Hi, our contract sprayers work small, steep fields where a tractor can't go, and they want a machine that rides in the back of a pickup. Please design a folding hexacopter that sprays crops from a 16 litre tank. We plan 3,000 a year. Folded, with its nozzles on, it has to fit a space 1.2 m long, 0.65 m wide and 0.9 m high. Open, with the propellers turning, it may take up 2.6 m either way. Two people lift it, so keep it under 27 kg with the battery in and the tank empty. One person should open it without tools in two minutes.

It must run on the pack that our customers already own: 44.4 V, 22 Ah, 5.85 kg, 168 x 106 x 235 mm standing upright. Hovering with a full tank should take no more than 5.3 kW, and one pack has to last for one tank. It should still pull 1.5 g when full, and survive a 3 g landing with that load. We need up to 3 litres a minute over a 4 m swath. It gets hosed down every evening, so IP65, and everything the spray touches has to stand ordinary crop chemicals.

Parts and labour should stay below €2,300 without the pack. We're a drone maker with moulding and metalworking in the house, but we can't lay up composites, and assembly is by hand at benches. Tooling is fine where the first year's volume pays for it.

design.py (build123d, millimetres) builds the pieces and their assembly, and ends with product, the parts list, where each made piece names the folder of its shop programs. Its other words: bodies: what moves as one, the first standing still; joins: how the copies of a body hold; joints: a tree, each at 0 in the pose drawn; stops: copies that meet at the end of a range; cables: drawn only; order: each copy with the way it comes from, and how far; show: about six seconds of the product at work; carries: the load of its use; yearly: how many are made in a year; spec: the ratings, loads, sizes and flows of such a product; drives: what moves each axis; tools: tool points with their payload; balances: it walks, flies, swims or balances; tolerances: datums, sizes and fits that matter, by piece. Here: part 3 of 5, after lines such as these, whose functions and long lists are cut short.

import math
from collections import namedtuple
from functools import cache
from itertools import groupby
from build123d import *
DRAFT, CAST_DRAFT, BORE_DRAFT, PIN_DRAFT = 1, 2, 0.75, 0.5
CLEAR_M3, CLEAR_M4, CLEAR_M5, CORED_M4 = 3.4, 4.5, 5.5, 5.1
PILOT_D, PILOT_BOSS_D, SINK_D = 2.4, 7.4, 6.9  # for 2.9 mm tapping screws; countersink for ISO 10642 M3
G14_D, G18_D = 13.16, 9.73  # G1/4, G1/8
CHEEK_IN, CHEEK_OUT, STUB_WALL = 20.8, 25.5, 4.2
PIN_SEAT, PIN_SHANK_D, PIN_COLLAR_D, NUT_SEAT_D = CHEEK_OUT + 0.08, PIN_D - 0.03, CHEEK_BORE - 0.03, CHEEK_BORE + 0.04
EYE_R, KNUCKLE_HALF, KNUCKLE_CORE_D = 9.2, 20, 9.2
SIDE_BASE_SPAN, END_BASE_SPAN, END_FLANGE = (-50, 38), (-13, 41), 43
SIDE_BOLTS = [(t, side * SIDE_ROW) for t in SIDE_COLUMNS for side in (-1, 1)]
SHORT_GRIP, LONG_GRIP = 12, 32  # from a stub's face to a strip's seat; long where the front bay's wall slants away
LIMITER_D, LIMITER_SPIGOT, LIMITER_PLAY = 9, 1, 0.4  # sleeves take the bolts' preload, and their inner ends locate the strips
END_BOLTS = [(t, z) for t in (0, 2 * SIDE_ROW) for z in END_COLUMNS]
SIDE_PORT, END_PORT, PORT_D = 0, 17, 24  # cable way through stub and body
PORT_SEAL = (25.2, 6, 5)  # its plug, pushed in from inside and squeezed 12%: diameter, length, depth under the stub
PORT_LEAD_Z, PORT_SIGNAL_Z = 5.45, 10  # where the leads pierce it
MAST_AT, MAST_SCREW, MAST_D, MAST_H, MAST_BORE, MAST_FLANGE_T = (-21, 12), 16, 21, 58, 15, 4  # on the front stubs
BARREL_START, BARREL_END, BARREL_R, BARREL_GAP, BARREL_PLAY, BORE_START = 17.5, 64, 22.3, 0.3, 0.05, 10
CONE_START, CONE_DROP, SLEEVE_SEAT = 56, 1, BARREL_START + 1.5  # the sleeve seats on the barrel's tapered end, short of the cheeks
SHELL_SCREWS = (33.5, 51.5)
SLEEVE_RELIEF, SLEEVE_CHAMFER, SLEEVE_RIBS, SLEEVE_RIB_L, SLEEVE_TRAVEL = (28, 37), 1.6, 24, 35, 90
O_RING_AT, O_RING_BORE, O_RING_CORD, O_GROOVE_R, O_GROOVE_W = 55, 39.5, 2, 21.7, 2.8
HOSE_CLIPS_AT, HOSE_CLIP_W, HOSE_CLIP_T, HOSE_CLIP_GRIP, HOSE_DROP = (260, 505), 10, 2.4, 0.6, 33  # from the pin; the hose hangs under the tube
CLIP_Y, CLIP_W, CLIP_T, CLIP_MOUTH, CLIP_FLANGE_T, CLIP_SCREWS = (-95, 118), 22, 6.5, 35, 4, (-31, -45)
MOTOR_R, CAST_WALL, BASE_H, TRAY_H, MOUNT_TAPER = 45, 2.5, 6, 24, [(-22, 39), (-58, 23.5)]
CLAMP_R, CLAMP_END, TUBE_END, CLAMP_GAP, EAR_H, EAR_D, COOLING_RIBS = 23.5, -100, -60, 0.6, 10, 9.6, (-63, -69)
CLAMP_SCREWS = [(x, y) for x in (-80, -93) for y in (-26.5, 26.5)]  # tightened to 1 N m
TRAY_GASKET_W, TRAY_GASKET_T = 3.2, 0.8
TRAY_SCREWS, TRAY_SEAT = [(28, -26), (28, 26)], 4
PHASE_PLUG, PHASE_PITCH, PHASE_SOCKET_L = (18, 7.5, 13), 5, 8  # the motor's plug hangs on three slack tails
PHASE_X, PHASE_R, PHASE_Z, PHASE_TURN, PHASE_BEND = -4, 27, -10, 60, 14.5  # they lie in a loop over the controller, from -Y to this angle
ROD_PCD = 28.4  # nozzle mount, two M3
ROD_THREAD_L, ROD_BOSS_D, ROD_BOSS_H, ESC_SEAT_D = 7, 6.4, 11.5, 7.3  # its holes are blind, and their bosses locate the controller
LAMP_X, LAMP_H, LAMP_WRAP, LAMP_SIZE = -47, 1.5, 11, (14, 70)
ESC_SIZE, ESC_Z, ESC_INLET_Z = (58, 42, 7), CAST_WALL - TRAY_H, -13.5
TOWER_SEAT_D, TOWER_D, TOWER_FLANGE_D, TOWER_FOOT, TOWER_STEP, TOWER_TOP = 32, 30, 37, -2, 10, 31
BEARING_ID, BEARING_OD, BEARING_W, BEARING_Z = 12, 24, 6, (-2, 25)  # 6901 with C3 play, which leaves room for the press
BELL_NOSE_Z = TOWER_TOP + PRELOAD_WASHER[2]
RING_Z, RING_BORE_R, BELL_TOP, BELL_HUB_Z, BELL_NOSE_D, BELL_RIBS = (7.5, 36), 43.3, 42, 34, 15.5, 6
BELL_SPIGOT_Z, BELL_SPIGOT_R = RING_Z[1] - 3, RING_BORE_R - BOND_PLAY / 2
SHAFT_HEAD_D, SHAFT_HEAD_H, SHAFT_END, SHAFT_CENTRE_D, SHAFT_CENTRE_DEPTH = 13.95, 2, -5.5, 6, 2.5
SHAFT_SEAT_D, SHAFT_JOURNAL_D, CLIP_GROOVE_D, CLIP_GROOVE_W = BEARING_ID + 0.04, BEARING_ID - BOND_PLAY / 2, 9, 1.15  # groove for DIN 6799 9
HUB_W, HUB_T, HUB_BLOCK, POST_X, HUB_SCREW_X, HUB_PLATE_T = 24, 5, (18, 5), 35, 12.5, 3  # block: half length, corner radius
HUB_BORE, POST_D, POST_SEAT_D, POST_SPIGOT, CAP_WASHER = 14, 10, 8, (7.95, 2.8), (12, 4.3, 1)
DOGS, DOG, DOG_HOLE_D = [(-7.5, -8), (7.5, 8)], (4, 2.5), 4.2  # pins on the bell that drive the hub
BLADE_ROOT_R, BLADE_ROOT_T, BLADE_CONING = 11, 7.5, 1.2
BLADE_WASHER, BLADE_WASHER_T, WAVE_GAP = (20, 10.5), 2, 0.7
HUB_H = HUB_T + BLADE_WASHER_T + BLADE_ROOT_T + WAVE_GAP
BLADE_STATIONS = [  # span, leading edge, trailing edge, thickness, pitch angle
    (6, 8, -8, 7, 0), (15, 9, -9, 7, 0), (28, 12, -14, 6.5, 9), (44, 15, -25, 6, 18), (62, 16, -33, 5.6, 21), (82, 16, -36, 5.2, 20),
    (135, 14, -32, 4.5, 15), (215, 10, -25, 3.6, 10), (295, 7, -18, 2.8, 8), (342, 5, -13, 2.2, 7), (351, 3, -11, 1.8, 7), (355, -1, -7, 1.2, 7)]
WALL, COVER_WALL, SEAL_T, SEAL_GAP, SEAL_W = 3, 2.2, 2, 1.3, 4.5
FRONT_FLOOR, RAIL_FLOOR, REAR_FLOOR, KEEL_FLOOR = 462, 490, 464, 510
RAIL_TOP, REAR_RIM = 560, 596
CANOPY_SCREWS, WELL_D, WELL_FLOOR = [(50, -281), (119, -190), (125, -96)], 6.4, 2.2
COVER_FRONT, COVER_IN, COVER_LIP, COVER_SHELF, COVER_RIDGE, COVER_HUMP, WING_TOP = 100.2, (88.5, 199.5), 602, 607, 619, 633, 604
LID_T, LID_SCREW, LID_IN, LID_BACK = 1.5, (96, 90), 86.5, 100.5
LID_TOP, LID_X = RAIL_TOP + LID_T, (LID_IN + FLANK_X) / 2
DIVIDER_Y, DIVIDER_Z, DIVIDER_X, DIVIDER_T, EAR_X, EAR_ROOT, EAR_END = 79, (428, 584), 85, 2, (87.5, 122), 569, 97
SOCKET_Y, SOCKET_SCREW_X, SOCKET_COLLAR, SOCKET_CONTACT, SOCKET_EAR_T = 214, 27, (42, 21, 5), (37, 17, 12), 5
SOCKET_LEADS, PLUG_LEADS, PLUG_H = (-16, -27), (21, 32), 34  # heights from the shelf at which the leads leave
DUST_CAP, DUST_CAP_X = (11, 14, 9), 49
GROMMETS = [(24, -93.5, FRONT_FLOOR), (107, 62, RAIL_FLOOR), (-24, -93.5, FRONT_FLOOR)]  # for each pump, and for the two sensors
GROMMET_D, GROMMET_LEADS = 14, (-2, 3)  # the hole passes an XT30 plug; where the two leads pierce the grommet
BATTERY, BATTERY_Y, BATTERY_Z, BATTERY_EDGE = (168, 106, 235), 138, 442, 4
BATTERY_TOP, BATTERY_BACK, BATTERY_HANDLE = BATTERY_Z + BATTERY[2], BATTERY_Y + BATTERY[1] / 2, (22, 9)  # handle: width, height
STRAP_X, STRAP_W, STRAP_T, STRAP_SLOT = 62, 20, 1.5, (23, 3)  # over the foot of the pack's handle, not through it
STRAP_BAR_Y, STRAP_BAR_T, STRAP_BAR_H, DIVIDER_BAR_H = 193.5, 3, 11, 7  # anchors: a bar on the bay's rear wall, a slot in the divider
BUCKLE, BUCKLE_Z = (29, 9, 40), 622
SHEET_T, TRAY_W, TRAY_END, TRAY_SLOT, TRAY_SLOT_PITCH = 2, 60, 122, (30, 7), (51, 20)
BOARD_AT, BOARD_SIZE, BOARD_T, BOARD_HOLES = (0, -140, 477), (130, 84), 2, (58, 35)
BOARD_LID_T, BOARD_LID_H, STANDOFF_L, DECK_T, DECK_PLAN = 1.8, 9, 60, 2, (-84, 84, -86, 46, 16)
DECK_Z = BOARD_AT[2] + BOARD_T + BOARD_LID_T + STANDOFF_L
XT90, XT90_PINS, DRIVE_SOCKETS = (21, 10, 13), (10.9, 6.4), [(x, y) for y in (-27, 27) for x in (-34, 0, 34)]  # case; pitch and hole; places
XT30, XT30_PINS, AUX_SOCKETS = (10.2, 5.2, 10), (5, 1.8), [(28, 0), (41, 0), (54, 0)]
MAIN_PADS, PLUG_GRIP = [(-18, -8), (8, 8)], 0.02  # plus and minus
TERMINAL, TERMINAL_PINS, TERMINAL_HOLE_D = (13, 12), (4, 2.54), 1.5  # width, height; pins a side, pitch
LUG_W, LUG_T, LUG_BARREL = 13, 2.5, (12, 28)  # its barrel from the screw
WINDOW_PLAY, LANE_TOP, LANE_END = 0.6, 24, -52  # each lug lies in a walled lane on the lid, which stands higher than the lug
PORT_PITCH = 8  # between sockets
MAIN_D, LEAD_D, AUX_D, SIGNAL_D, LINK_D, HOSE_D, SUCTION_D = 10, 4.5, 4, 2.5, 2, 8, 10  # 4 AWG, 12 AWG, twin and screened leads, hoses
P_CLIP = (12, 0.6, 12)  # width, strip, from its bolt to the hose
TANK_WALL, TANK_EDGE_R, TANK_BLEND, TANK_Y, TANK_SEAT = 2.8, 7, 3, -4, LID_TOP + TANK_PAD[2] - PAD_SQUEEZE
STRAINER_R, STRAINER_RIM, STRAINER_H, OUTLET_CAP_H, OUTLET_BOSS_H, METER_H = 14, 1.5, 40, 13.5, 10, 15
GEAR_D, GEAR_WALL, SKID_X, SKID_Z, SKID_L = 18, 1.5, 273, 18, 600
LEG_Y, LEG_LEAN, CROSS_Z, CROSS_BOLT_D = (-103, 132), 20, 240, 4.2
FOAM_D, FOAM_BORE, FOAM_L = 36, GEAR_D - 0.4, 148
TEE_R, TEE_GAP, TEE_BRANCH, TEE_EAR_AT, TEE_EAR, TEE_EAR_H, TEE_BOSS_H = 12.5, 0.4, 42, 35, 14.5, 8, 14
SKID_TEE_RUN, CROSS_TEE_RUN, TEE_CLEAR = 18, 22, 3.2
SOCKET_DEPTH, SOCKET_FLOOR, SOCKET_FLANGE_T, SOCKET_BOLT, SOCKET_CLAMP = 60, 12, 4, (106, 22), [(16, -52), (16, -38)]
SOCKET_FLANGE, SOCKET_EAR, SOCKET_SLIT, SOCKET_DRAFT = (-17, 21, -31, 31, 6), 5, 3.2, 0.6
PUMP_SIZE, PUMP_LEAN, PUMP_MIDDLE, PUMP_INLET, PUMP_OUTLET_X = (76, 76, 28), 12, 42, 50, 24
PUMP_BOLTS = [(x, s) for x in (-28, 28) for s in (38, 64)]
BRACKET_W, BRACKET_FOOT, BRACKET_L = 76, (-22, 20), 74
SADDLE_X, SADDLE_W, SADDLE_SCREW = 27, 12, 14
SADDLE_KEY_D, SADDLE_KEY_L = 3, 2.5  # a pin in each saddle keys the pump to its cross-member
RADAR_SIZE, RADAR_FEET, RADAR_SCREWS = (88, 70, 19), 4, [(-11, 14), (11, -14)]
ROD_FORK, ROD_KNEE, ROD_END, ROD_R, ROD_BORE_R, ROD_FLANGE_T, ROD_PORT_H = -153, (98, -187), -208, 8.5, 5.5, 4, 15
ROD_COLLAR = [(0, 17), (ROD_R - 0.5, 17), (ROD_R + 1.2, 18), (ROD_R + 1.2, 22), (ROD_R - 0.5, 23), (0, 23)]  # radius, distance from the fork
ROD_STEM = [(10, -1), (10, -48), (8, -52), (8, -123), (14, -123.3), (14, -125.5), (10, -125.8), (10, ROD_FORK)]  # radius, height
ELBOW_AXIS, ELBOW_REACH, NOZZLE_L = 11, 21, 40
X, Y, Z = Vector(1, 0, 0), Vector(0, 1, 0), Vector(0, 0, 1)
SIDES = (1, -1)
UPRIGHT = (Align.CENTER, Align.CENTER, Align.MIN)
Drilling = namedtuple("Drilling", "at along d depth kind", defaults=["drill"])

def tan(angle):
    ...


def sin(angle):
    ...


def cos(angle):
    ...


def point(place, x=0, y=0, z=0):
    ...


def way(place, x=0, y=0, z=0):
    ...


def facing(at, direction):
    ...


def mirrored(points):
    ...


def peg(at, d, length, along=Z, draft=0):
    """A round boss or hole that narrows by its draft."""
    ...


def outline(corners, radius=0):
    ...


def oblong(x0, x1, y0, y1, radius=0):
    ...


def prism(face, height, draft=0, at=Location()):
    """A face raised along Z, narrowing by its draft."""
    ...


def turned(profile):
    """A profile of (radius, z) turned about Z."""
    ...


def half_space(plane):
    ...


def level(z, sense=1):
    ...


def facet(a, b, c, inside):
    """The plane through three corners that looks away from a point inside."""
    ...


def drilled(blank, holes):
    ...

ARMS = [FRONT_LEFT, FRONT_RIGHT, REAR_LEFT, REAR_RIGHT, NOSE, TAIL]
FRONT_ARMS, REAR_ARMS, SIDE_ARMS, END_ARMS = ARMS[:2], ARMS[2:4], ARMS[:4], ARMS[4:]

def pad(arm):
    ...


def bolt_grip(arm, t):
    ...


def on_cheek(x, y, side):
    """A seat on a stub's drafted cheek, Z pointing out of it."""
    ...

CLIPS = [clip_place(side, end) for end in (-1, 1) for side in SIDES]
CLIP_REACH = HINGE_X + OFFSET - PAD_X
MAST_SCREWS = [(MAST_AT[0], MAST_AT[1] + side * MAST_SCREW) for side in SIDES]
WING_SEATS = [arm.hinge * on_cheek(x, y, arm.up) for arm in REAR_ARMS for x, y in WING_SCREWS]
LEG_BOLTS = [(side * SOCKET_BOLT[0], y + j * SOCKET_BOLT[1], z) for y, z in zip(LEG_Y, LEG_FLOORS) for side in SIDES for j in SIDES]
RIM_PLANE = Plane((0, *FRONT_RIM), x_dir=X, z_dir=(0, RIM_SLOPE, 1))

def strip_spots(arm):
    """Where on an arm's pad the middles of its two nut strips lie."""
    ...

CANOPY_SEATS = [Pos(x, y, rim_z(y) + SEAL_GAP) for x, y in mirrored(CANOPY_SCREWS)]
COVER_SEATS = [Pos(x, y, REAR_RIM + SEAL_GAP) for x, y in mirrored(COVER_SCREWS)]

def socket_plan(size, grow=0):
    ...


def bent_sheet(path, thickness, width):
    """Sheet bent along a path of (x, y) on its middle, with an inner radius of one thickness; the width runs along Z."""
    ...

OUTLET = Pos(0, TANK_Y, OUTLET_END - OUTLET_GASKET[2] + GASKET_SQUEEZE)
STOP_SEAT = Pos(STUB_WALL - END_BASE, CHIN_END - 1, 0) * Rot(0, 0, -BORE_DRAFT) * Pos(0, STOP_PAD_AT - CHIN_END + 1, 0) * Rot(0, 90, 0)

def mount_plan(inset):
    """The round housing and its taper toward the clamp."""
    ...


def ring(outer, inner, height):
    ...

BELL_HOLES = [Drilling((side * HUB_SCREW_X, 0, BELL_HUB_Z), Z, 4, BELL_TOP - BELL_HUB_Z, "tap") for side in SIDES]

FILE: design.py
def bell_casting(stock):
    """The cap of the rotor; its nose stands on the wave washer that preloads both bearings."""
    web, spigot, nose = BELL_TOP - CAST_WALL, BELL_SPIGOT_R + stock, BELL_NOSE_Z - stock
    bore = [(BEARING_ID / 2 - stock, BELL_TOP), (BEARING_ID / 2 - 1.6 * stock, nose)]
    with BuildPart() as bell:
        add(turned([*bore[::-1], (MOTOR_R - 2.5, BELL_TOP), (MOTOR_R - 0.15, BELL_TOP - 2), (MOTOR_R, RING_Z[1]), (spigot, RING_Z[1]),
                    (spigot - stock / 5, BELL_SPIGOT_Z), (RING_BORE_R - 2.2, BELL_SPIGOT_Z),
                    (RING_BORE_R - 2.5, web), (9.6, web), (9.4, BELL_HUB_Z), (BELL_NOSE_D / 2 + 0.1, BELL_HUB_Z), (BELL_NOSE_D / 2, nose)]))
        add([peg((side * HUB_SCREW_X, 0, BELL_HUB_Z), 7.6, web - BELL_HUB_Z + 0.5, draft=-CAST_DRAFT) for side in SIDES])
        add([peg((*at, BELL_TOP), *DOG, draft=CAST_DRAFT) for at in DOGS])
        add([Rot(0, 0, turn) * prism(oblong(8, RING_BORE_R - 1.5, -0.9, 0.9), 4, -CAST_DRAFT, Pos(0, 0, web - 3.5))
             for turn in range(180 // BELL_RIBS, 360, 360 // BELL_RIBS)])
    return bell.part


def make_bell_cap():
    return drilled(bell_casting(0), BELL_HOLES)


def make_shaft():
    seat, journal, groove = SHAFT_SEAT_D / 2, SHAFT_JOURNAL_D / 2, BEARING_Z[0]
    with BuildPart() as shaft:
        add(turned([(0, BELL_TOP + SHAFT_HEAD_H), (SHAFT_HEAD_D / 2, BELL_TOP + SHAFT_HEAD_H), (SHAFT_HEAD_D / 2, BELL_TOP), (seat, BELL_TOP),
                    (seat, BELL_NOSE_Z + 0.5), (journal, BELL_NOSE_Z), (journal, groove),
                    (CLIP_GROOVE_D / 2, groove), (CLIP_GROOVE_D / 2, groove - CLIP_GROOVE_W), (journal, groove - CLIP_GROOVE_W),
                    (journal, SHAFT_END + 0.5), (journal - 0.5, SHAFT_END), (SHAFT_CENTRE_DEPTH * tan(30), SHAFT_END),
                    (0, SHAFT_END + SHAFT_CENTRE_DEPTH)]))
    return shaft.part


def make_e_clip():
    with BuildPart() as clip:
        with BuildSketch():
            Circle(18.5 / 2)
            Circle(CLIP_GROOVE_D / 2, mode=Mode.SUBTRACT)
            Rectangle(12, 7.6, align=(Align.MIN, Align.CENTER), mode=Mode.SUBTRACT)
        extrude(amount=1.1)
    return clip.part


ESC_INLET = Plane((-ESC_SIZE[0] / 2, 0, ESC_INLET_Z), x_dir=Y, z_dir=-X).location
ESC_OUTLET = Pos(PHASE_X, 0, PHASE_Z) * Rot(0, 0, PHASE_TURN) * Plane((PHASE_R, 0.7 * PHASE_PLUG[2], 0), x_dir=X, z_dir=-Y).location


def make_controller():
    """Drops over the two bosses of its tray."""
    (w, d, h), floor = ESC_SIZE, Pos(0, 0, -ESC_Z)
    with BuildPart() as esc:
        add(prism(oblong(-w / 2, w / 2, -d / 2, d / 2, 7), h))
        with Locations(*[Location((side * 5, 0, h + 2), (90, 0, 0)) for side in SIDES]):
            Cylinder(4.5, 24)  # link capacitors
        add(prism(oblong(-w / 2, -19, -XT90[0] / 2, XT90[0] / 2), ESC_INLET_Z - ESC_Z + XT90[1] / 2))  # socket for the arm's leads
        add(prism(oblong(-PHASE_PLUG[0] / 2, PHASE_PLUG[0] / 2, ESC_Z - PHASE_Z, PHASE_PLUG[1] / 2), PHASE_SOCKET_L,
                  at=floor * ESC_OUTLET * Pos(0, 0, -PHASE_SOCKET_L)))  # and for the motor's tails
        add([floor * ESC_INLET * connector_tongue(XT90, 0), floor * ESC_OUTLET * connector_tongue(PHASE_PLUG, 0)], mode=Mode.SUBTRACT)
        add([peg((side * ROD_PCD / 2, 0, 0), ESC_SEAT_D, h) for side in SIDES], mode=Mode.SUBTRACT)
    return esc.part


def make_lamp():
    with BuildPart() as lamp:
        add(prism(oblong(-LAMP_SIZE[0] / 2, LAMP_SIZE[0] / 2, -LAMP_SIZE[1] / 2, LAMP_SIZE[1] / 2, 4), LAMP_WRAP + LAMP_H, 8, Pos(0, 0, -LAMP_WRAP)))
        fillet(lamp.faces().sort_by(Axis.Z)[-1].edges(), 2)
        add(prism(mount_plan(-0.1), TRAY_H, CAST_DRAFT, Pos(-LAMP_X, 0, -TRAY_H)), mode=Mode.SUBTRACT)
    return lamp.part


HUB_POSTS, HUB_SCREWS = [[(side * x, 0) for side in SIDES] for x in (POST_X, HUB_SCREW_X)]
HUB_TOP = HUB_H + POST_SPIGOT[1]


def bar_plan():
    with BuildSketch() as plan:
        SlotCenterToCenter(2 * POST_X, HUB_W)
    return plan.face()


def make_hub():
    """Each post's spigot stands in the hub plate, so that the blade's pull loads the post in double shear."""
    with BuildPart() as hub:
        extrude(bar_plan(), HUB_T, dir=Z)
        with BuildSketch():
            RectangleRounded(2 * HUB_BLOCK[0], HUB_W, HUB_BLOCK[1])
            with Locations(*HUB_POSTS):
                Circle(POST_D / 2)
        extrude(amount=HUB_H)
        add([peg((*at, HUB_H), *POST_SPIGOT) for at in HUB_POSTS])
        for places, d in (([(0, 0)], HUB_BORE), (HUB_SCREWS, CLEAR_M4), (DOGS, DOG_HOLE_D), (HUB_POSTS, 4)):
            with Locations(*places):
                Hole(d / 2)
    return hub.part


HUB_PLATE_HOLES = [Drilling((*at, HUB_PLATE_T), -Z, POST_SEAT_D, HUB_PLATE_T, "ream") for at in HUB_POSTS]


def make_hub_plate():
    with BuildPart() as plate:
        with BuildSketch():
            add(bar_plan())
            with Locations(*HUB_SCREWS):
                Circle(CLEAR_M4 / 2, mode=Mode.SUBTRACT)
        extrude(amount=HUB_PLATE_T)
    return drilled(plate.part, HUB_PLATE_HOLES)


def blade(spin):
    """Span along X from the pivot; the leading edge is on +Y when it turns anticlockwise."""
    def section(span, lead, trail, thick, pitch):
        middle = BLADE_ROOT_T / 2 + max(span - 15, 0) * tan(BLADE_CONING)
        turns = [k * 30 for k in range(12)]
        chord = [(lead + trail) / 2 + (lead - trail) / 2 * cos(t) for t in turns]
        nose_heavy = min(pitch / 20, 0.4)
        points = [(span, spin * y, middle + y * tan(pitch) + thick / 2 * sin(t) * (1 + nose_heavy * cos(t))) for y, t in zip(chord, turns)]
        return Wire([Edge.make_spline(points, periodic=True, parameters=list(range(13)))])

    with BuildPart() as wing:
        add(Solid.make_loft([section(*station) for station in BLADE_STATIONS]))
        Cylinder(BLADE_ROOT_R, BLADE_ROOT_T, align=UPRIGHT)
        add(peg((0, 0, 0), POST_D + 0.1, BLADE_ROOT_T), mode=Mode.SUBTRACT)
    return wing.part


def make_blade_ccw():
    return blade(1)


def make_blade_cw():
    return blade(-1)


# ---------------------------------------------------------------- landing gear
def leg_place(side, y):
    """On the skid's axis: Z up the leg, X outward."""
    return Pos(side * SKID_X, y, SKID_Z) * Rot(0, 0, 90 - side * 90) * Rot(0, -LEG_LEAN, 0)


LEGS = [leg_place(side, y) for y in LEG_Y for side in SIDES]
LEG_TOP, LEG_CROSS = [(z - SKID_Z) / cos(LEG_LEAN) for z in (FRONT_FLOOR, CROSS_Z)]
LEG_ENDS = (GEAR_D / 2 + 0.2, LEG_TOP - SOCKET_FLOOR)
CROSS_L = 2 * round(SKID_X - LEG_CROSS * sin(LEG_LEAN) - 14)
SKID_Y = sum(LEG_Y) / 2
LEG_HOLES = [Drilling((0, -GEAR_D / 2, LEG_CROSS), Y, CROSS_BOLT_D, GEAR_D)]
CROSS_HOLES = [Drilling((-GEAR_D / 2, 0, side * SADDLE_X), X, SADDLE_KEY_D, 2 * GEAR_WALL) for side in SIDES]
SKID_HOLES = [Drilling((-GEAR_D / 2, 0, y - SKID_Y), X, CROSS_BOLT_D, GEAR_D) for y in LEG_Y]


def gear_tube(start, end):
    with BuildPart() as tube:
        with BuildSketch(level(start)):
            Circle(GEAR_D / 2)
            Circle(GEAR_D / 2 - GEAR_WALL, mode=Mode.SUBTRACT)
        extrude(amount=end - start)
    return tube.part


def make_leg():
    return drilled(gear_tube(*LEG_ENDS), LEG_HOLES)


def make_skid():
    return drilled(gear_tube(-SKID_L / 2, SKID_L / 2), SKID_HOLES)


def make_cross_member():
    return drilled(gear_tube(-CROSS_L / 2, CROSS_L / 2), CROSS_HOLES)


def make_skid_sleeve():
    return ring(FOAM_D, FOAM_BORE, FOAM_L)


def tee_half(angle, run, ear_holes):
    """Half of a tee, split at Z = 0: the branch along X, the run at an angle to it."""
    along = Vector(cos(angle), sin(angle), 0)
    with BuildPart() as tee:
        add(peg(-along * run, 2 * TEE_R, 2 * run, along) - [half_space(Plane(along * side * run, z_dir=along * side + Z * tan(DRAFT)))
            for side in SIDES])
        add(peg((0, 0, 0), 2 * TEE_R - 0.6, TEE_BRANCH, X) - half_space(Plane((TEE_BRANCH, 0, 0), z_dir=X + Z * tan(DRAFT))))
        add(prism(oblong(TEE_EAR_AT - 2, TEE_EAR_AT + 2, -TEE_EAR, TEE_EAR), TEE_EAR_H, DRAFT))
        add([peg((TEE_EAR_AT, side * TEE_EAR, 0), 7.6, TEE_EAR_H, draft=DRAFT) for side in SIDES])
        add(peg((0, 0, 0), 10, TEE_BOSS_H, draft=DRAFT))
        split(bisect_by=level(TEE_GAP))
        add([peg(-along * 30, GEAR_D, 60, along), peg((0, 0, 0), GEAR_D + 0.02, 50, X), peg((0, 0, 0), 4.4, TEE_BOSS_H)], mode=Mode.SUBTRACT)
        add([peg((TEE_EAR_AT, side * TEE_EAR, 0), d, TEE_EAR_H) for side, d in zip(SIDES, ear_holes)], mode=Mode.SUBTRACT)
    return tee.part


def make_skid_tee():
    return tee_half(90, SKID_TEE_RUN, (TEE_CLEAR, PILOT_D))


def make_cross_tee_a():
    return tee_half(90 - LEG_LEAN, CROSS_TEE_RUN, (TEE_CLEAR, TEE_CLEAR))


def make_cross_tee_b():
    return tee_half(90 + LEG_LEAN, CROSS_TEE_RUN, (PILOT_D, PILOT_D))


SOCKET_TOP = Rot(0, LEG_LEAN, 0)  # the body's floor, seen from the leg
SOCKET_X = SKID_X - LEG_TOP * sin(LEG_LEAN)


def ear_face(z):
    return SOCKET_EAR + 0.02 - (SOCKET_FLOOR - z) * tan(SOCKET_DRAFT)


SOCKET_HOLES = [Drilling(point(SOCKET_TOP, SOCKET_BOLT[0] - SOCKET_X, side * SOCKET_BOLT[1]), way(SOCKET_TOP, z=-1), CLEAR_M5, SOCKET_FLANGE_T + 0.5)
                for side in SIDES]
SOCKET_HOLES += [Drilling((x, -SOCKET_EAR - 1, z), Y, 4.4, 2 * SOCKET_EAR + 2) for x, z in SOCKET_CLAMP]


@cache
def socket_blank(stock):
    """A slit collar under a slanted flange; Z runs up the leg."""
    top = Plane(SOCKET_TOP)
    down = Pos(0, 0, SOCKET_FLOOR) * Rot(180, 0, 0)
    with BuildPart() as socket:
        add(prism(oblong(*SOCKET_FLANGE), 30, DRAFT, down) & half_space(top.offset(-SOCKET_FLANGE_T)))
        add(peg((0, 0, SOCKET_FLOOR), 2 * TEE_R + 1.6, SOCKET_DEPTH + SOCKET_FLOOR, -Z, SOCKET_DRAFT))
        add(prism(oblong(5, 21.5, -SOCKET_EAR, SOCKET_EAR), SOCKET_DEPTH + SOCKET_FLOOR, SOCKET_DRAFT, down))
        add([prism(oblong(3, 6, side * 5, side * 29), 52, SOCKET_DRAFT, down) - half_space(Plane((0, side * 29, -6), z_dir=(0, side * 2, -1)))
             for side in SIDES])
        split(bisect_by=top, keep=Keep.BOTTOM)
        add(peg((0, 0, -SOCKET_DEPTH), GEAR_D - 2 * stock, SOCKET_DEPTH - SOCKET_FLOOR, draft=SOCKET_DRAFT if stock else 0), mode=Mode.SUBTRACT)
        slit = prism(oblong(0, 25, -SOCKET_SLIT / 2, SOCKET_SLIT / 2), SOCKET_DEPTH, SOCKET_DRAFT, Pos(0, 0, -SOCKET_DEPTH))
        add(slit - half_space(top.offset(-SOCKET_FLANGE_T)) - peg((0, 0, -SOCKET_FLOOR), 2 * TEE_R, SOCKET_FLOOR, draft=-SOCKET_DRAFT),
            mode=Mode.SUBTRACT)
        add(peg((0, 0, SOCKET_FLOOR), GEAR_D + 1, 2 * SOCKET_FLOOR - 3.5, -Z, DRAFT), mode=Mode.SUBTRACT)
    return socket.part


def make_leg_socket():
    return drilled(socket_blank(0), SOCKET_HOLES)


# ---------------------------------------------------------------- spray system
PUMPS = [Pos(0, LEG_Y[0], CROSS_Z), Pos(0, LEG_Y[1], CROSS_Z) * Rot(0, 0, 180)]  # on the cross-member's axis, the front one facing -Y, the rear one +Y
BRACKET_Z = -GEAR_D / 2 - SHEET_T / 2
BRACKET_KNEE = (BRACKET_FOOT[0] - 5, BRACKET_Z)
BRACKET_PATH = [(BRACKET_FOOT[1], BRACKET_Z), BRACKET_KNEE, (BRACKET_KNEE[0] + BRACKET_L * sin(PUMP_LEAN), BRACKET_Z + BRACKET_L * cos(PUMP_LEAN))]
BRACKET_FACE = Pos(0, *BRACKET_KNEE) * Rot(90 - PUMP_LEAN, 0, 0) * Pos(0, 0, SHEET_T / 2)  # Y up the plate, Z toward the pump
PUMP_HOLES = [(bolt, CLEAR_M4) for bolt in PUMP_BOLTS] + [((0, PUMP_INLET), 20)]
SADDLE_SCREWS = [(i * SADDLE_X, j * SADDLE_SCREW) for i in SIDES for j in SIDES]


def make_pump_bracket():
    with BuildPart() as bracket:
        add(Plane.YZ * bent_sheet(BRACKET_PATH, SHEET_T, BRACKET_W))
        add([peg((*at, BRACKET_Z - SHEET_T), CLEAR_M3, 2 * SHEET_T) for at in SADDLE_SCREWS + RADAR_SCREWS], mode=Mode.SUBTRACT)
        add([BRACKET_FACE * peg((*at, 0), d, SHEET_T, -Z) for at, d in PUMP_HOLES], mode=Mode.SUBTRACT)
    return bracket.part


def make_saddle():
    """Straddles the cross-member, whose axis is X."""
    foot = -GEAR_D / 2 + TEE_GAP
    with BuildPart() as saddle:
        add(peg((-7, 0, 0), 2 * TEE_R, 14, X) & half_space(Plane.XY))
        add(prism(oblong(-7, 7, -TEE_R - 0.3, TEE_R + 0.3), -foot, DRAFT, Pos(0, 0, foot)))
        add(prism(oblong(-SADDLE_W / 2, SADDLE_W / 2, -20, 20), 25, DRAFT, Pos(0, 0, foot)), mode=Mode.INTERSECT)
        add([peg((0, side * SADDLE_SCREW, foot), PILOT_BOSS_D, 13.5, draft=DRAFT) for side in SIDES])
        add([peg((-10, 0, 0), GEAR_D, 20, X), prism(oblong(-10, 10, -GEAR_D / 2 - 0.15, GEAR_D / 2 + 0.15), -foot, DRAFT, Pos(0, 0, foot))],
            mode=Mode.SUBTRACT)
        add([peg((0, side * SADDLE_SCREW, foot), PILOT_D, 8) for side in SIDES], mode=Mode.SUBTRACT)
        add(peg((0, 0, GEAR_D / 2 + 0.5), SADDLE_KEY_D - 0.05, SADDLE_KEY_L + 0.5, -Z, DRAFT))
    return saddle.part


def make_pump_case():
    """Z = 0 is its back; Y points up."""
    w, h, t = PUMP_SIZE
    middle = Pos(0, PUMP_MIDDLE, 0)
    with BuildPart() as pump:
        add(prism(oblong(-w / 2, w / 2, -h / 2, h / 2, 9), 13, at=middle))
        add(prism(oblong(2 - w / 2, w / 2 - 2, 2 - h / 2, h / 2 - 2, 11), t, at=middle))
        fillet(pump.faces().sort_by(Axis.Z)[-1].edges(), 3)
        add(middle * Pos(0, 0, 8) * (prism(oblong(-w, w, -h, h), 0.6) - prism(oblong(0.5 - w / 2, w / 2 - 0.5, 0.5 - h / 2, h / 2 - 0.5, 8.5), 0.6)),
            mode=Mode.SUBTRACT)  # seam between motor and head
        bosses = [middle * Pos(side * w / 2, y, 3) for side in SIDES for y in (-22, 0, 22)]
        add([boss * peg((0, 0, 0), 7, 14) for boss in bosses])
        add([boss * Pos(0, 0, 14) * screw("ISO4762", 3, 8) for boss in bosses])  # the head's screws
        add([peg((side * PUMP_OUTLET_X, PUMP_MIDDLE, 9), 15, h / 2 + 7, Y) for side in SIDES])  # outlet and lead entry
        add(peg((0, PUMP_INLET, 0), 17, 8, -Z))
        add([peg((0, PUMP_INLET, -8), 10.1, 12), peg((PUMP_OUTLET_X, PUMP_MIDDLE + h / 2 + 7, 9), 8.1, 14, -Y)], mode=Mode.SUBTRACT)
        add([peg((*at, 0), 4, 8) for at in PUMP_BOLTS], mode=Mode.SUBTRACT)
        add([middle * peg((0, 0, 6), 6.06, 20), middle * peg((0, 0, 9), 46, 14), middle * peg((0, -18, 0), 2, 10)], mode=Mode.SUBTRACT)  # rotor's room and its breather
    return pump.part


def make_pump_shaft():
    with BuildPart() as shaft:
        add([peg((0, 0, 6.1), 6, 19.8), peg((0, 0, 15), 44, 7.5), peg((1.5, 0, 9.5), 16, 5.5)])
    return shaft.part


def make_radar():
    """Hangs under the front bracket; Z = 0 is the top of its two feet."""
    w, d, h = RADAR_SIZE
    with BuildPart() as radar:
        add(prism(oblong(-w / 2, w / 2, 21 - d, 21, 6), 7, at=Pos(0, 0, -RADAR_FEET - 7)))
        add(prism(oblong(2 - w / 2, w / 2 - 2, 23 - d, 19, 6), h, at=Pos(0, 0, -RADAR_FEET - h)))
        fillet(radar.faces().sort_by(Axis.Z)[0].edges(), 2.5)
        corners = [(side * (w / 2 - 4), y, -RADAR_FEET) for side in SIDES for y in (25 - d, 17)]
        add([peg(at, 9, h - 5, -Z) for at in corners] + [peg(at, 5.5, h - 3, -Z) for at in corners])  # bosses and heads of its lid's screws
        add([peg((*at, 0), 9, RADAR_FEET, -Z) for at in RADAR_SCREWS])
        add([peg((*at, 0), 3, 8, -Z) for at in RADAR_SCREWS], mode=Mode.SUBTRACT)
    return radar.part


def make_flow_meter():
    """G1/4 inlet on top, a push-in outlet toward each pump."""
    with BuildPart() as meter:
        add([peg((0, 0, 0), G14_D, 9), peg((0, 0, 0), 30, METER_H + 2, -Z), peg((0, -26, -METER_H + 7), 16, 52, Y)])
        add([peg((0, 0, 9), 8, METER_H + 2, -Z), peg((0, -26, -METER_H + 7), 10.1, 52, Y)], mode=Mode.SUBTRACT)
    return meter.part


ROD_PORT = [Drilling((0, ROD_FORK, ROD_PORT_H), -Z, G18_D, ROD_PORT_H - 2, "tap")]


def rod_pipes(r, past=0):
    """The fork's two branches, each with its knee."""
    fork, knees = Vector(0, ROD_FORK), [Vector(side * ROD_KNEE[0], ROD_KNEE[1]) for side in SIDES]
    runs = [(fork, knee) for knee in knees] + [(knee, Vector(knee.X, ROD_END - past)) for knee in knees]
    return [peg(a, 2 * r, (b - a).length, b - a) for a, b in runs] + [Pos(at) * Rot(0, 0, 90) * Solid.make_sphere(r + 0.4, Plane.YZ) for at in knees]


def rod_rooms(grow):
    """The dry stem, and the fork's chamber and passages."""
    stem = turned([(0, grow - 4), *[(r + grow, y) for r, y in ((7, grow - 4.2), (7, -47), (5.3, -51), (5.3, -127), (7, -130), (7, -139.6 - grow))],
                   (0, -139.8 - grow)])
    return [Rot(-90, 0, 0) * stem, *rod_pipes(ROD_BORE_R + grow, 1), peg((0, ROD_FORK, 0), 19.5 + 2 * grow, 8 + grow, draft=3)]


@cache
def rod_blank(port):
    """Half of a Y rod, split at Z = 0; Y = 0 is the motor's underside."""
    fork = Vector(0, ROD_FORK)
    with BuildPart() as rod:
        add(Rot(-90, 0, 0) * turned([(0, -1), *ROD_STEM, (0, ROD_FORK)]))
        add(rod_pipes(ROD_R))
        add([facing(fork, Vector(side * ROD_KNEE[0], ROD_KNEE[1]) - fork) * turned(ROD_COLLAR) for side in SIDES])
        add(peg(fork, 26, 11, draft=3))
        add(prism(oblong(-19, 19, -ROD_FLANGE_T, 0), 11, DRAFT))
        if port:
            add(peg(fork, 16.5, ROD_PORT_H, draft=DRAFT))
        split(bisect_by=Plane.XY)
        add(rod_rooms(0), mode=Mode.SUBTRACT)
        add([peg((side * ROD_PCD / 2, 0, 0), CLEAR_M3, ROD_FLANGE_T, -Y) for side in SIDES], mode=Mode.SUBTRACT)
        if port:
            add(peg(fork, 8.4, ROD_PORT_H, draft=DRAFT), mode=Mode.SUBTRACT)
    return rod.part


def make_rod_outer():
    return drilled(rod_blank(True), ROD_PORT)


def make_rod_inner():
    return rod_blank(False)


def make_elbow():
    with BuildPart() as elbow:
        with BuildSketch():
            RegularPolygon(6.5, 6, major_radius=False)
        extrude(amount=4)
        add([peg((0, 0, 0), G18_D, 6, -Z), peg((0, 0, 4), 13, ELBOW_AXIS + 2.5), peg((0, 0, ELBOW_AXIS), 12.8, ELBOW_REACH, Y)])
        add([peg((0, 0, -6), 5.6, ELBOW_AXIS + 9), peg((0, 0, ELBOW_AXIS), 5.4, 5, Y), peg((0, 5, ELBOW_AXIS), 8.1, ELBOW_REACH, Y)],
            mode=Mode.SUBTRACT)
    return elbow.part


def make_nozzle_body():
    """Z = 0 is its shoulder; the anti-drip valve points along X."""
    with BuildPart() as nozzle:
        add(turned([(0, 11), (ROD_BORE_R - 0.05, 11), (ROD_BORE_R - 0.05, 0), (9.5, 0), (9.5, -4), (7, -5), (7, -13), (9, -14), (9, -NOZZLE_L),
                    (0, -NOZZLE_L)]))
        add(facing((0, 0, -25), X) * turned([(0, 0), (8, 0), (8, 13), (14, 15), (14, 27), (8, 36), (0, 36)]))
        add(peg((0, 0, 11), 6, NOZZLE_L + 11, -Z), mode=Mode.SUBTRACT)
    return nozzle.part


def make_nozzle_cap():
    with BuildPart() as cap:
        add(turned([(0.5, -22), (3, -22), (4, -19), (10, -19), (12.5, -14), (12.5, 0), (3, 0), (3, -17), (0.5, -20)]))
        add([Rot(0, 0, turn) * prism(oblong(11, 17, -1.5, 1.5, 1), 13, at=Pos(0, 0, -15)) for turn in (45, 225)])
    return cap.part


# ---------------------------------------------------------------- electrics
def make_battery():
    (w, d, h), (across, grip) = BATTERY, BATTERY_HANDLE
    with BuildPart() as pack:
        add(prism(oblong(-w / 2, w / 2, -d / 2, d / 2, 7), h))
        chamfer(pack.faces().filter_by(Plane.XY).edges(), BATTERY_EDGE)
        add(prism(oblong(-w / 2 - 1, w / 2 + 1, -d / 2 - 1, d / 2 + 1), 1.5,
                  at=Pos(0, 0, h - 45)) - prism(oblong(1 - w / 2, w / 2 - 1, 1 - d / 2, d / 2 - 1, 6), h), mode=Mode.SUBTRACT)  # seam of its lid
        add(prism(oblong(-52, 52, -17, 17, 5), 14, at=Pos(0, 0, h - 14)), mode=Mode.SUBTRACT)
        add(prism(outline([(-78, -4), (-72, grip), (72, grip), (78, -4), (54, -4), (48, 2), (-48, 2), (-54, -4)]), across,
                  at=Pos(0, across / 2, h) * Rot(90, 0, 0)))  # handle
        add([peg((-8 - 10 * k, 40, h - 1), 5, 1) for k in range(4)] + [peg((-52, 40, h - 1), 9, 1)] + [peg((-2 - 10 * k, -40, h - 1), 5, 1)
            for k in range(3)], mode=Mode.SUBTRACT)  # gauge and button
        with Locations((0, 0, h)):
            with GridLocations(w - 24, d - 24, 2, 2):
                Hole(3, 1.5)  # the lid's screws
    return pack.part


def webbing(corners):
    """A band round an outline of (y, z)."""
    with BuildPart() as band:
        with BuildSketch(Plane.YZ):
            add(outline(corners))
            offset(amount=STRAP_T)
            add(outline(corners), mode=Mode.SUBTRACT)
        extrude(amount=STRAP_W / 2, both=True)
    return band.part

def make_battery_strap():
    """Hitched through the divider's slot, laid over the pack and cinched in the buckle; with the buckle open it stays on the divider."""
    (across, grip), edge, front = BATTERY_HANDLE, BATTERY_EDGE, BATTERY_BACK - BATTERY[1]
    near, far, slot = DIVIDER_Y - DIVIDER_T / 2, DIVIDER_Y + DIVIDER_T / 2, DIVIDER_Z[1] - DIVIDER_BAR_H
    back, bar = STRAP_BAR_Y + STRAP_BAR_T, BUCKLE_Z + BUCKLE[2] - STRAP_BAR_T
    over = [(far + STRAP_T, slot), (front, BATTERY_TOP - edge), (front + edge, BATTERY_TOP), (BATTERY_Y - across / 2, BATTERY_TOP + grip),
            (BATTERY_Y + across / 2, BATTERY_TOP + grip), (BATTERY_BACK - edge, BATTERY_TOP), (BATTERY_BACK, BATTERY_TOP - edge), (STRAP_BAR_Y - STRAP_T, bar)]
    with BuildPart() as strap:
        add(webbing(over))
        split(bisect_by=facet((0, *over[0]), (1, *over[0]), (0, *over[-1]), (0, BATTERY_Y, 0)))
        add(webbing([(near, slot), (far, slot), (far + 0.5, slot + 25), (near, DIVIDER_Z[1])]))
        add(webbing([(STRAP_BAR_Y, bar), (back, bar), (back, bar + STRAP_BAR_T), (STRAP_BAR_Y - 0.5, bar + 11)]))
    return strap.part


def make_strap_tail():
    """Ties the buckle to the bar on the body."""
    back, foot, top = STRAP_BAR_Y + STRAP_BAR_T, REAR_RIM - STRAP_BAR_H, BUCKLE_Z + STRAP_BAR_T
    return webbing([(STRAP_BAR_Y, foot), (back, foot), (back, top), (STRAP_BAR_Y, top)])


def make_strap_buckle():
    """Lies on the pack's back, at Y = 0; a pinch on its two prongs parts it."""
    (w, t, length), (slot_w, slot_h), bar = BUCKLE, STRAP_SLOT, STRAP_BAR_Y - BATTERY_BACK
    with BuildPart() as buckle:
        add(prism(oblong(-w / 2, w / 2, 0, t, 2), length))
        with Locations(*[(side * (w / 2 + 5), 0, length / 2 - 3) for side in SIDES]):
            Cylinder(7.5, 2 * t, rotation=(90, 0, 0), mode=Mode.SUBTRACT)  # finger notches
        for room, rung in ((0, 0), (length - STRAP_BAR_T - slot_h, length - STRAP_BAR_T)):
            add(prism(oblong(-slot_w / 2, slot_w / 2, 0, t), STRAP_BAR_T + slot_h, at=Pos(0, 0, room)), mode=Mode.SUBTRACT)
            add(prism(oblong(-slot_w / 2, slot_w / 2, bar, bar + STRAP_BAR_T), STRAP_BAR_T, at=Pos(0, 0, rung)))
    return buckle.part


def make_battery_socket():
    """Z = 0 is the cover's shelf. It is screwed up against the shelf, so that the cover comes off without its leads."""
    under, deep = -COVER_WALL - SOCKET_EAR_T, MAIN_D - SOCKET_LEADS[1] - 3
    with BuildPart() as socket:
        add(prism(socket_plan(SOCKET_COLLAR), deep + SOCKET_COLLAR[2], at=Pos(0, 0, -deep)))
        add(prism(socket_plan((2 * SOCKET_SCREW_X + 6, SOCKET_COLLAR[1]), 1), SOCKET_EAR_T, at=Pos(0, 0, under)))
        add(prism(socket_plan(SOCKET_CONTACT), SOCKET_CONTACT[2], at=Pos(0, 0, SOCKET_COLLAR[2] - SOCKET_CONTACT[2])), mode=Mode.SUBTRACT)
        add([peg((side * SOCKET_SCREW_X, 0, under), 3, SOCKET_EAR_T) for side in SIDES], mode=Mode.SUBTRACT)
    return socket.part


def make_dust_cap():
    """Lies on the shelf, tethered to the socket's collar."""
    w, d, h = DUST_CAP
    with BuildPart() as cap:
        with BuildSketch(level(2)):
            add([socket_plan(SOCKET_COLLAR, 2), oblong(0, DUST_CAP_X, -6, 5)])
            add(socket_plan(SOCKET_COLLAR, -0.1), mode=Mode.SUBTRACT)
        extrude(amount=2)
        add(prism(oblong(DUST_CAP_X - w / 2, DUST_CAP_X + w / 2, -d / 2 - 1, d / 2 - 1, 2), h))
    return cap.part


def make_battery_plug():
    with BuildPart() as plug:
        add(prism(socket_plan(SOCKET_CONTACT, PLUG_GRIP), SOCKET_CONTACT[2], at=Pos(0, 0, SOCKET_COLLAR[2] - SOCKET_CONTACT[2])))
        add(prism(socket_plan(SOCKET_COLLAR, -1), PLUG_H, at=Pos(0, 0, SOCKET_COLLAR[2])))
        fillet(plug.faces().sort_by(Axis.Z)[-1].edges(), 2)
    return plug.part


def make_terminal():
    """A tapped block on sixteen pins; Z = 0 is the board's top."""
    (w, h), (count, pitch) = TERMINAL, TERMINAL_PINS
    with BuildPart() as block:
        Box(w, w, h, align=UPRIGHT)
        with BuildSketch():
            with GridLocations(pitch, pitch, count, count):
                Circle(TERMINAL_HOLE_D / 2 - 0.1)
        extrude(amount=-BOARD_T - 1)
        add(peg((0, 0, h), 6, h - 2, -Z), mode=Mode.SUBTRACT)
    return block.part


def make_lug():
    """Its barrel points to -X."""
    near, far = LUG_BARREL
    with BuildPart() as lug:
        add(prism(oblong(-near - 2, LUG_W / 2, -LUG_W / 2, LUG_W / 2, 3), LUG_T))
        add(peg((-near, 0, MAIN_D / 2), MAIN_D + 1, far - near, -X))
        add(peg((0, 0, 0), 6.4, LUG_T), mode=Mode.SUBTRACT)
    return lug.part


def make_board():
    with BuildPart() as board:
        with BuildSketch():
            RectangleRounded(*BOARD_SIZE, 4)
            with GridLocations(2 * BOARD_HOLES[0], 2 * BOARD_HOLES[1], 2, 2):
                Circle(1.6, mode=Mode.SUBTRACT)
            for places, (pitch, d) in ((DRIVE_SOCKETS, XT90_PINS), (AUX_SOCKETS, XT30_PINS)):
                with Locations(*places):
                    with GridLocations(pitch, 0, 2, 1):
                        Circle(d / 2, mode=Mode.SUBTRACT)
            with Locations(*MAIN_PADS):
                with GridLocations(TERMINAL_PINS[1], TERMINAL_PINS[1], TERMINAL_PINS[0], TERMINAL_PINS[0]):
                    Circle(TERMINAL_HOLE_D / 2, mode=Mode.SUBTRACT)
        extrude(amount=BOARD_T)
    return board.part


def board_lid_windows():
    sizes = [(at, XT90) for at in DRIVE_SOCKETS] + [(at, XT30) for at in AUX_SOCKETS] + [(at, (TERMINAL[0], TERMINAL[0])) for at in MAIN_PADS]
    return [prism(oblong(-w / 2 - WINDOW_PLAY, w / 2 + WINDOW_PLAY, -d / 2 - WINDOW_PLAY, d / 2 + WINDOW_PLAY, 1), BOARD_LID_T,
                  at=Pos(*at, BOARD_LID_H - BOARD_LID_T)) for at, (w, d, *_) in sizes]


def board_lid_form(inset):
    w, d = BOARD_SIZE[0] / 2 - 0.5 - inset, BOARD_SIZE[1] / 2 - 0.5 - inset
    i, j = BOARD_HOLES[0] - 5.5 - inset, BOARD_HOLES[1] - 5.5 - inset
    quarter = [(w, j), (i, j), (i, d)]
    half = quarter + [(-x, y) for x, y in reversed(quarter)]
    return prism(outline(half + [(-x, -y) for x, y in half], 2), BOARD_LID_H - inset, DRAFT)


def lug_lanes():
    """Walls round each pole, with a barrier between the two: they keep the lug from turning, and a slot in each end wall holds its lead."""
    half, high, floor = TERMINAL[0] / 2 + WINDOW_PLAY, LANE_TOP - BOARD_LID_H, Pos(0, 0, BOARD_LID_H)
    wall, lead_z = BOARD_LID_T, TERMINAL[1] + MAIN_D / 2
    with BuildPart() as lanes:
        add([prism(oblong(LANE_END - wall, x + half + wall, y - half - wall, y + half + wall), high, PIN_DRAFT, floor) for x, y in MAIN_PADS])
        add([prism(oblong(LANE_END, x + half, y - half, y + half, 1), high, -PIN_DRAFT, floor) for x, y in MAIN_PADS], mode=Mode.SUBTRACT)
        for _, y in MAIN_PADS:
            add(peg((LANE_END + 1, y, lead_z), MAIN_D, wall + 2, -X), mode=Mode.SUBTRACT)
            add(prism(oblong(LANE_END - wall - 1, LANE_END + 1, -MAIN_D / 2, MAIN_D / 2), high, -DRAFT, Pos(0, y, lead_z)), mode=Mode.SUBTRACT)
    return lanes.part


def make_board_lid():
    with BuildPart() as lid:
        add(prism(oblong(-BOARD_SIZE[0] / 2, BOARD_SIZE[0] / 2, -BOARD_SIZE[1] / 2, BOARD_SIZE[1] / 2, 2), BOARD_LID_T))
        add(board_lid_form(0))
        add([board_lid_form(BOARD_LID_T), *board_lid_windows()], mode=Mode.SUBTRACT)
        add(lug_lanes())
        add([peg((i * BOARD_HOLES[0], j * BOARD_HOLES[1], 0), CLEAR_M3, BOARD_LID_T) for i in SIDES for j in SIDES], mode=Mode.SUBTRACT)
    return lid.part


def connector_tongue(size, grip):
    (w, d, _), wall = size, 1 - grip
    return prism(oblong(wall - w / 2, w / 2 - 1 - wall, wall - d / 2, d / 2 - wall), 6, at=Pos(0, 0, -6))


def connector_corners(size):
    """On an XT30 or XT90, the chamfered end is minus."""
    w, d, _ = size
    return [(-w / 2, -d / 2), (w / 2 - d / 4, -d / 2), (w / 2, -d / 4), (w / 2, d / 4), (w / 2 - d / 4, d / 2), (-w / 2, d / 2)]


def connector(size, plug):
    h = size[2]
    with BuildPart() as part:
        add(prism(outline(connector_corners(size)), h * (0.7 if plug else 1)))
        add(connector_tongue(size, PLUG_GRIP) if plug else Pos(0, 0, h) * connector_tongue(size, 0), mode=Mode.ADD if plug else Mode.SUBTRACT)
    return part.part


def make_deck():
    with BuildPart() as deck:
        with BuildSketch():
            add(oblong(*DECK_PLAN))
            with GridLocations(2 * BOARD_HOLES[0], 2 * BOARD_HOLES[1], 2, 2):
                Circle(CLEAR_M3 / 2, mode=Mode.SUBTRACT)
        extrude(amount=DECK_T)
    return deck.part


def module(length, width, height, sockets, rows):
    """A cased unit with keyed sockets in both ends."""
    with BuildPart() as case:
        add(prism(oblong(-length / 2, length / 2, -width / 2, width / 2, 4), height))
        chamfer(case.faces().sort_by(Axis.Z)[-1].edges(), 1.2)
        with Locations(*[(side * length / 2, 0, height / 2 + PORT_PITCH * (row - (rows - 1) / 2)) for side in SIDES for row in range(rows)]):
            with GridLocations(0, PORT_PITCH, 1, sockets):
                Box(8, 6, 5, mode=Mode.SUBTRACT)
    return case.part


def make_standoff():
    with BuildPart() as standoff:
        with BuildSketch():
            RegularPolygon(5.5 / 2, 6, major_radius=False)
        extrude(amount=STANDOFF_L)
        add(peg((0, 0, 0), 3, 10, -Z))
        add(peg((0, 0, STANDOFF_L), 3, 8, -Z), mode=Mode.SUBTRACT)
    return standoff.part


def port_seal(antenna):
    """A slit gel plug, closed round the leads once their plug has passed the port; X points out of the body."""
    d, thick, depth = PORT_SEAL
    holes = [(PORT_LEAD_Z, LEAD_D), (-PORT_LEAD_Z, LEAD_D), (PORT_SIGNAL_Z, SIGNAL_D)] + [(-PORT_SIGNAL_Z, SIGNAL_D)] * antenna
    with BuildPart() as plug:
        add(peg((-depth, 0, 0), d, thick, -X))
        add([peg((-depth, 0, z), hole, thick, -X) for z, hole in holes], mode=Mode.SUBTRACT)
    return plug.part


def make_p_clip():
    """Z = 0 is the face that it is bolted to from below; its loop lies toward +X."""
    width, strip, reach = P_CLIP
    with BuildPart() as clip:
        with BuildSketch(Plane.XZ):
            add(oblong(-width / 2, reach, -2 * strip, 0))
            with Locations((reach, -HOSE_D / 2 - 2 * strip)):
                Circle(HOSE_D / 2 + 2 * strip)
                Circle(HOSE_D / 2, mode=Mode.SUBTRACT)
        extrude(amount=width / 2, both=True)
        add(peg((0, 0, 0), CLEAR_M5, 2 * strip, -Z), mode=Mode.SUBTRACT)
    return clip.part


def grommet(*leads):
    """Slit, and closed round its two leads once their plugs have passed the floor."""
    r = GROMMET_D / 2
    with BuildPart() as seal:
        add(turned([(0, -2), (r + 2, -2), (r + 2, 0), (r, 0), (r, WALL), (r + 0.8, WALL), (r + 0.8, WALL + 0.6), (r - 0.4, WALL + 3), (0, WALL + 3)]))
        add([peg((x, 0, -2), d, WALL + 5) for x, d in zip(GROMMET_LEADS, leads)], mode=Mode.SUBTRACT)
    return seal.part


# ---------------------------------------------------------------- standard parts
HEADS = {"ISO4762": {3: (5.5, 3), 4: (7, 4), 5: (8.5, 5), 6: (10, 6)}, "ISO7380": {3: (5.7, 1.65), 4: (7.6, 2.2)},
         "TAPPING": {2.9: (5.5, 2.4), 3.5: (6.6, 2.9)}, "ISO10642": {3: (6.7, 1.86)}}


@cache
def screw(standard, d, length):
    across, high = HEADS[standard][d]
    r, tip = across / 2, 0.8 * d if standard == "TAPPING" else 0.12 * d
    head = {"ISO4762": [(d / 2, 0), (r, 0), (r, 0.9 * high), (0.9 * r, high), (0, high)],
            "ISO7380": [(d / 2, 0), (r, 0), (r, 0.15 * high), (0.8 * r, 0.65 * high), (0.45 * r, high), (0, high)],
            "TAPPING": [(d / 2, 0), (r, 0), (r, 0.58 * high), (0.65 * r, high), (0, high)],
            "ISO10642": [(d / 2, -high), (r, 0), (0, 0)]}[standard]
    with BuildPart() as part:
        add(turned([(0, -length), (0.1 * d if standard == "TAPPING" else d / 2 - tip, -length), (d / 2, tip - length), *head]))
        with BuildSketch(level(head[-1][1])):
            RegularPolygon(0.36 * d, 6)
        extrude(amount=-0.55 * high, mode=Mode.SUBTRACT)
    return part.part


def make_nut():
    with BuildPart() as nut:
        with BuildSketch():
            RegularPolygon(3.5, 6, major_radius=False)
        extrude(amount=3.2)
        Cylinder(3.2, 5, align=UPRIGHT)
        add(peg((0, 0, 0), 4, 5), mode=Mode.SUBTRACT)
    return nut.part


def insert(d, length):
    with BuildPart() as part:
        add(peg((0, 0, 0), d + 1, length, -Z))
        add(peg((0, 0, 0), d, length, -Z), mode=Mode.SUBTRACT)
    return part.part


def limiter(through):
    """Z = 0 is the end that the stub bears on."""
    with BuildPart() as sleeve:
        add(peg((0, 0, 0), LIMITER_D, through + LIMITER_SPIGOT, -Z))
        chamfer(sleeve.edges().filter_by(GeomType.CIRCLE), 0.3)
        Hole(CLEAR_M5 / 2)
    return sleeve.part


def make_blade_washer():
    return ring(*BLADE_WASHER, BLADE_WASHER_T)


def make_cap_washer():
    return ring(*CAP_WASHER)


def make_wave_washer():
    return ring(*BLADE_WASHER, WAVE_GAP)


def make_o_ring():
    with BuildPart() as seal:
        Torus(O_RING_BORE / 2 + O_RING_CORD / 2, O_RING_CORD / 2)
    return seal.part


# ---------------------------------------------------------------- where each copy sits
FLIP = Rot(180, 0, 0)
HOME = [Location()]


def on_each(frames, *places):
    return [frame * place for frame in frames for place in places]


def along_x(place, x, y, z):
    return place * facing((x, y, z), X)


def ear_thickness(t):
    return STUB_WALL + 0.36 - 0.8 * (t - END_BASE_SPAN[0]) / (END_BASE_SPAN[1] - END_BASE_SPAN[0])


def on_side_bolts(through, x):
    return [along_x(pad(a), x, t, z) for a in SIDE_ARMS for t, z in SIDE_BOLTS if bolt_grip(a, t) == through]


def bolt_end(arm):
    """The pivot bolt goes in from the side that the crossing arm leaves free."""
    return arm.hinge * (FLIP if arm.up * (-1 if arm in FRONT_ARMS else 1) < 0 else Location())


MOTORS, ROTORS, BARRELS = [a.motor for a in ARMS], [a.rotor for a in ARMS], [a.barrel for a in ARMS]
POSTS = [post for arm in ARMS for post in arm.posts]
BLADES = [[post * Pos(0, 0, BLADE_WASHER_T) * Rot(0, 0, swing) for post, swing in zip(arm.posts, arm.swing)] for arm in ARMS]
MASTS = [arm.hinge * on_cheek(*MAST_AT, arm.up) for arm in FRONT_ARMS]
MAST_SEATS = [arm.hinge * on_cheek(*at, arm.up) for arm in FRONT_ARMS for at in MAST_SCREWS]
RODS = [arm.motor * Pos(0, 0, -TRAY_H) * Rot(0, 0, turn) * Rot(90, 0, 0) for arm, turn in zip(FRONT_ARMS, (0, 180))]
NOZZLES = on_each(RODS, *[Pos(side * ROD_KNEE[0], ROD_END, 0) * Rot(-90, 0, 0) * Rot(0, 0, 90 - side * 90) for side in SIDES])
SOCKETS = [leg * Pos(0, 0, LEG_TOP) for leg in LEGS]
SKIDS = [Pos(side * SKID_X, SKID_Y, SKID_Z) * Rot(0, -side * LEG_LEAN, 0) * Rot(-90, 0, 0) for side in SIDES]
SKID_TEES = on_each(LEGS, *[Plane((0, 0, 0), x_dir=Z, z_dir=X * side).location for side in SIDES])
CROSS_TEES = [Plane(point(leg, z=LEG_CROSS), x_dir=(-side, 0, 0), z_dir=(0, side, 0)).location for leg, side in zip(LEGS, SIDES * 2)]
METER = OUTLET * Pos(0, 0, -OUTLET_BOSS_H)
BOARD = Pos(BOARD_AT) * Pos(0, 0, BOARD_T)
DECK = Pos(BOARD_AT[0], BOARD_AT[1], DECK_Z + DECK_T)
SOCKET = Pos(0, SOCKET_Y, COVER_SHELF)
RADAR = PUMPS[0] * Pos(0, 0, BRACKET_Z - SHEET_T / 2)
PUMP_FACES = on_each(PUMPS, BRACKET_FACE)
TERMINALS = [BOARD * Pos(*at, 0) for at in MAIN_PADS]
SOCKET_SEATS = [Pos(x, y, FRONT_FLOOR - SOCKET_FLANGE_T) for x, y, _ in LEG_BOLTS]
P_CLIP_SEAT = SOCKET_SEATS[2]

PLACES = {
    "Body": HOME, "Canopy": HOME, "Rear cover": HOME, "Tank": HOME, "Divider": HOME,
    "Canopy gasket": [RIM_PLANE.location],
    "Cover gasket": [Pos(0, 0, REAR_RIM)],
    "Canopy screw": on_each(CANOPY_SEATS, Pos(0, 0, WELL_FLOOR)),
    "Cover screw": on_each(COVER_SEATS, Pos(0, 0, WELL_FLOOR)),
    "Wing screw": on_each(WING_SEATS, Pos(0, 0, WELL_FLOOR)),
    "Rail lid": [Pos(side * LID_X, 0, 0) for side in SIDES],
    "Lid screw": [Pos(x, y, LID_TOP + DIVIDER_T) for x, y in mirrored([LID_SCREW])],
    "Tank pad": [Pos(side * LID_X, TANK_Y, LID_TOP) for side in SIDES],
    "Battery tray": [Pos(0, LEG_Y[1], 0)],
    "Grommet": [Pos(at) for at in GROMMETS[:2]], "Sensor grommet": [Pos(GROMMETS[2])],
    "Front port seal": [pad(a) * Pos(0, SIDE_PORT, 0) for a in FRONT_ARMS],
    "Port seal": [pad(a) * Pos(0, SIDE_PORT if a in SIDE_ARMS else END_PORT, 0) for a in REAR_ARMS + END_ARMS],
    "Front stub": [a.hinge for a in FRONT_ARMS], "Rear stub": [a.hinge for a in REAR_ARMS], "End stub": [a.hinge for a in END_ARMS],
    "Stub bolt": [along_x(pad(a), ear_thickness(t), t, z) for a in END_ARMS for t, z in END_BOLTS],
    "Nut strip": [pad(a) * Plane((-bolt_grip(a, t), t, z), x_dir=Z * a.up if a in SIDE_ARMS else Y, z_dir=X).location
                  for a in ARMS for t, z in strip_spots(a)],
    "Short limiter": on_side_bolts(SHORT_GRIP, 0) + [along_x(pad(a), 0, t, z) for a in END_ARMS for t, z in END_BOLTS],
    "Short through bolt": on_side_bolts(SHORT_GRIP, STUB_WALL),
    "Long limiter": on_side_bolts(LONG_GRIP, 0), "Long through bolt": on_side_bolts(LONG_GRIP, STUB_WALL),
    "Stop pad": [a.hinge * STOP_SEAT for a in END_ARMS],
    "Pivot bolt": [bolt_end(a) * Pos(0, 0, PIN_SEAT) for a in ARMS],
    "Pivot nut": [bolt_end(a) * FLIP * Pos(0, 0, PIN_SEAT) for a in ARMS],
    "Arm clip": on_each(CLIPS, Rot(90, 0, 0)),
    "Clip screw": [along_x(clip, CLIP_FLANGE_T - CLIP_REACH, 0, z) for clip in CLIPS for z in CLIP_SCREWS],
    "Mast bush": MASTS,
    "Antenna mast": MASTS, "Antenna": on_each(MASTS, Pos(0, 0, MAST_H)), "Mast screw": on_each(MAST_SEATS, Pos(0, 0, MAST_FLANGE_T)),
    "Pivot plug": [a.root for a in ARMS],
    "Pivot bush": on_each([a.root for a in ARMS], Pos(0, 0, KNUCKLE_HALF), FLIP * Pos(0, 0, KNUCKLE_HALF)),
    "Long tube": BARRELS[:4], "Short tube": BARRELS[4:], "Thread shell": BARRELS,
    "Shell screw": on_each(BARRELS, *[facing((0, 0.1 - BARREL_R, z), -Y) for z in SHELL_SCREWS]),
    "Lock sleeve": on_each(BARRELS, Pos(0, 0, SLEEVE_SEAT + SLEEVE_TRAVEL)),
    "Sleeve ring": on_each(BARRELS, Pos(0, 0, SLEEVE_SEAT + SLEEVE_TRAVEL + O_RING_AT)),
    "Motor base": MOTORS, "Controller tray": on_each(MOTORS, FLIP), "Bearing tower": MOTORS, "Stator": MOTORS,
    "Tray gasket": on_each(MOTORS, Pos(0, 0, -(CLAMP_GAP + TRAY_GASKET_T) / 2)),
    "Speed controller": on_each(MOTORS, Pos(0, 0, ESC_Z)), "Controller plug": on_each(MOTORS, ESC_INLET),
    "Phase plug": on_each(MOTORS, ESC_OUTLET), "Phase seal": MOTORS, "Tube seal": MOTORS,
    "Hose clip": [a.motor * Plane.YZ.offset(x - a.reach).location for a in FRONT_ARMS for x in HOSE_CLIPS_AT],
    "Lamp": on_each(MOTORS, Pos(LAMP_X, 0, -TRAY_H) * FLIP),
    "Clamp screw": on_each(MOTORS, *[Pos(*at, EAR_H) for at in CLAMP_SCREWS]),
    "Tray screw": on_each(MOTORS, *[Pos(*at, -TRAY_SEAT) * FLIP for at in TRAY_SCREWS]),
    "Bearing outer ring": on_each(MOTORS, *[Pos(0, 0, z) for z in BEARING_Z]),
    "Bearing inner ring": on_each(MOTORS, *[Pos(0, 0, z) for z in BEARING_Z]),
    "Preload washer": on_each(ROTORS, Pos(0, 0, TOWER_TOP)),
    "Bell cap": ROTORS, "Magnet ring": ROTORS, "Rotor shaft": ROTORS,
    "Shaft clip": on_each(ROTORS, Pos(0, 0, BEARING_Z[0] - CLIP_GROOVE_W + 0.02)),
    "Propeller hub": on_each(ROTORS, Pos(0, 0, BELL_TOP)),
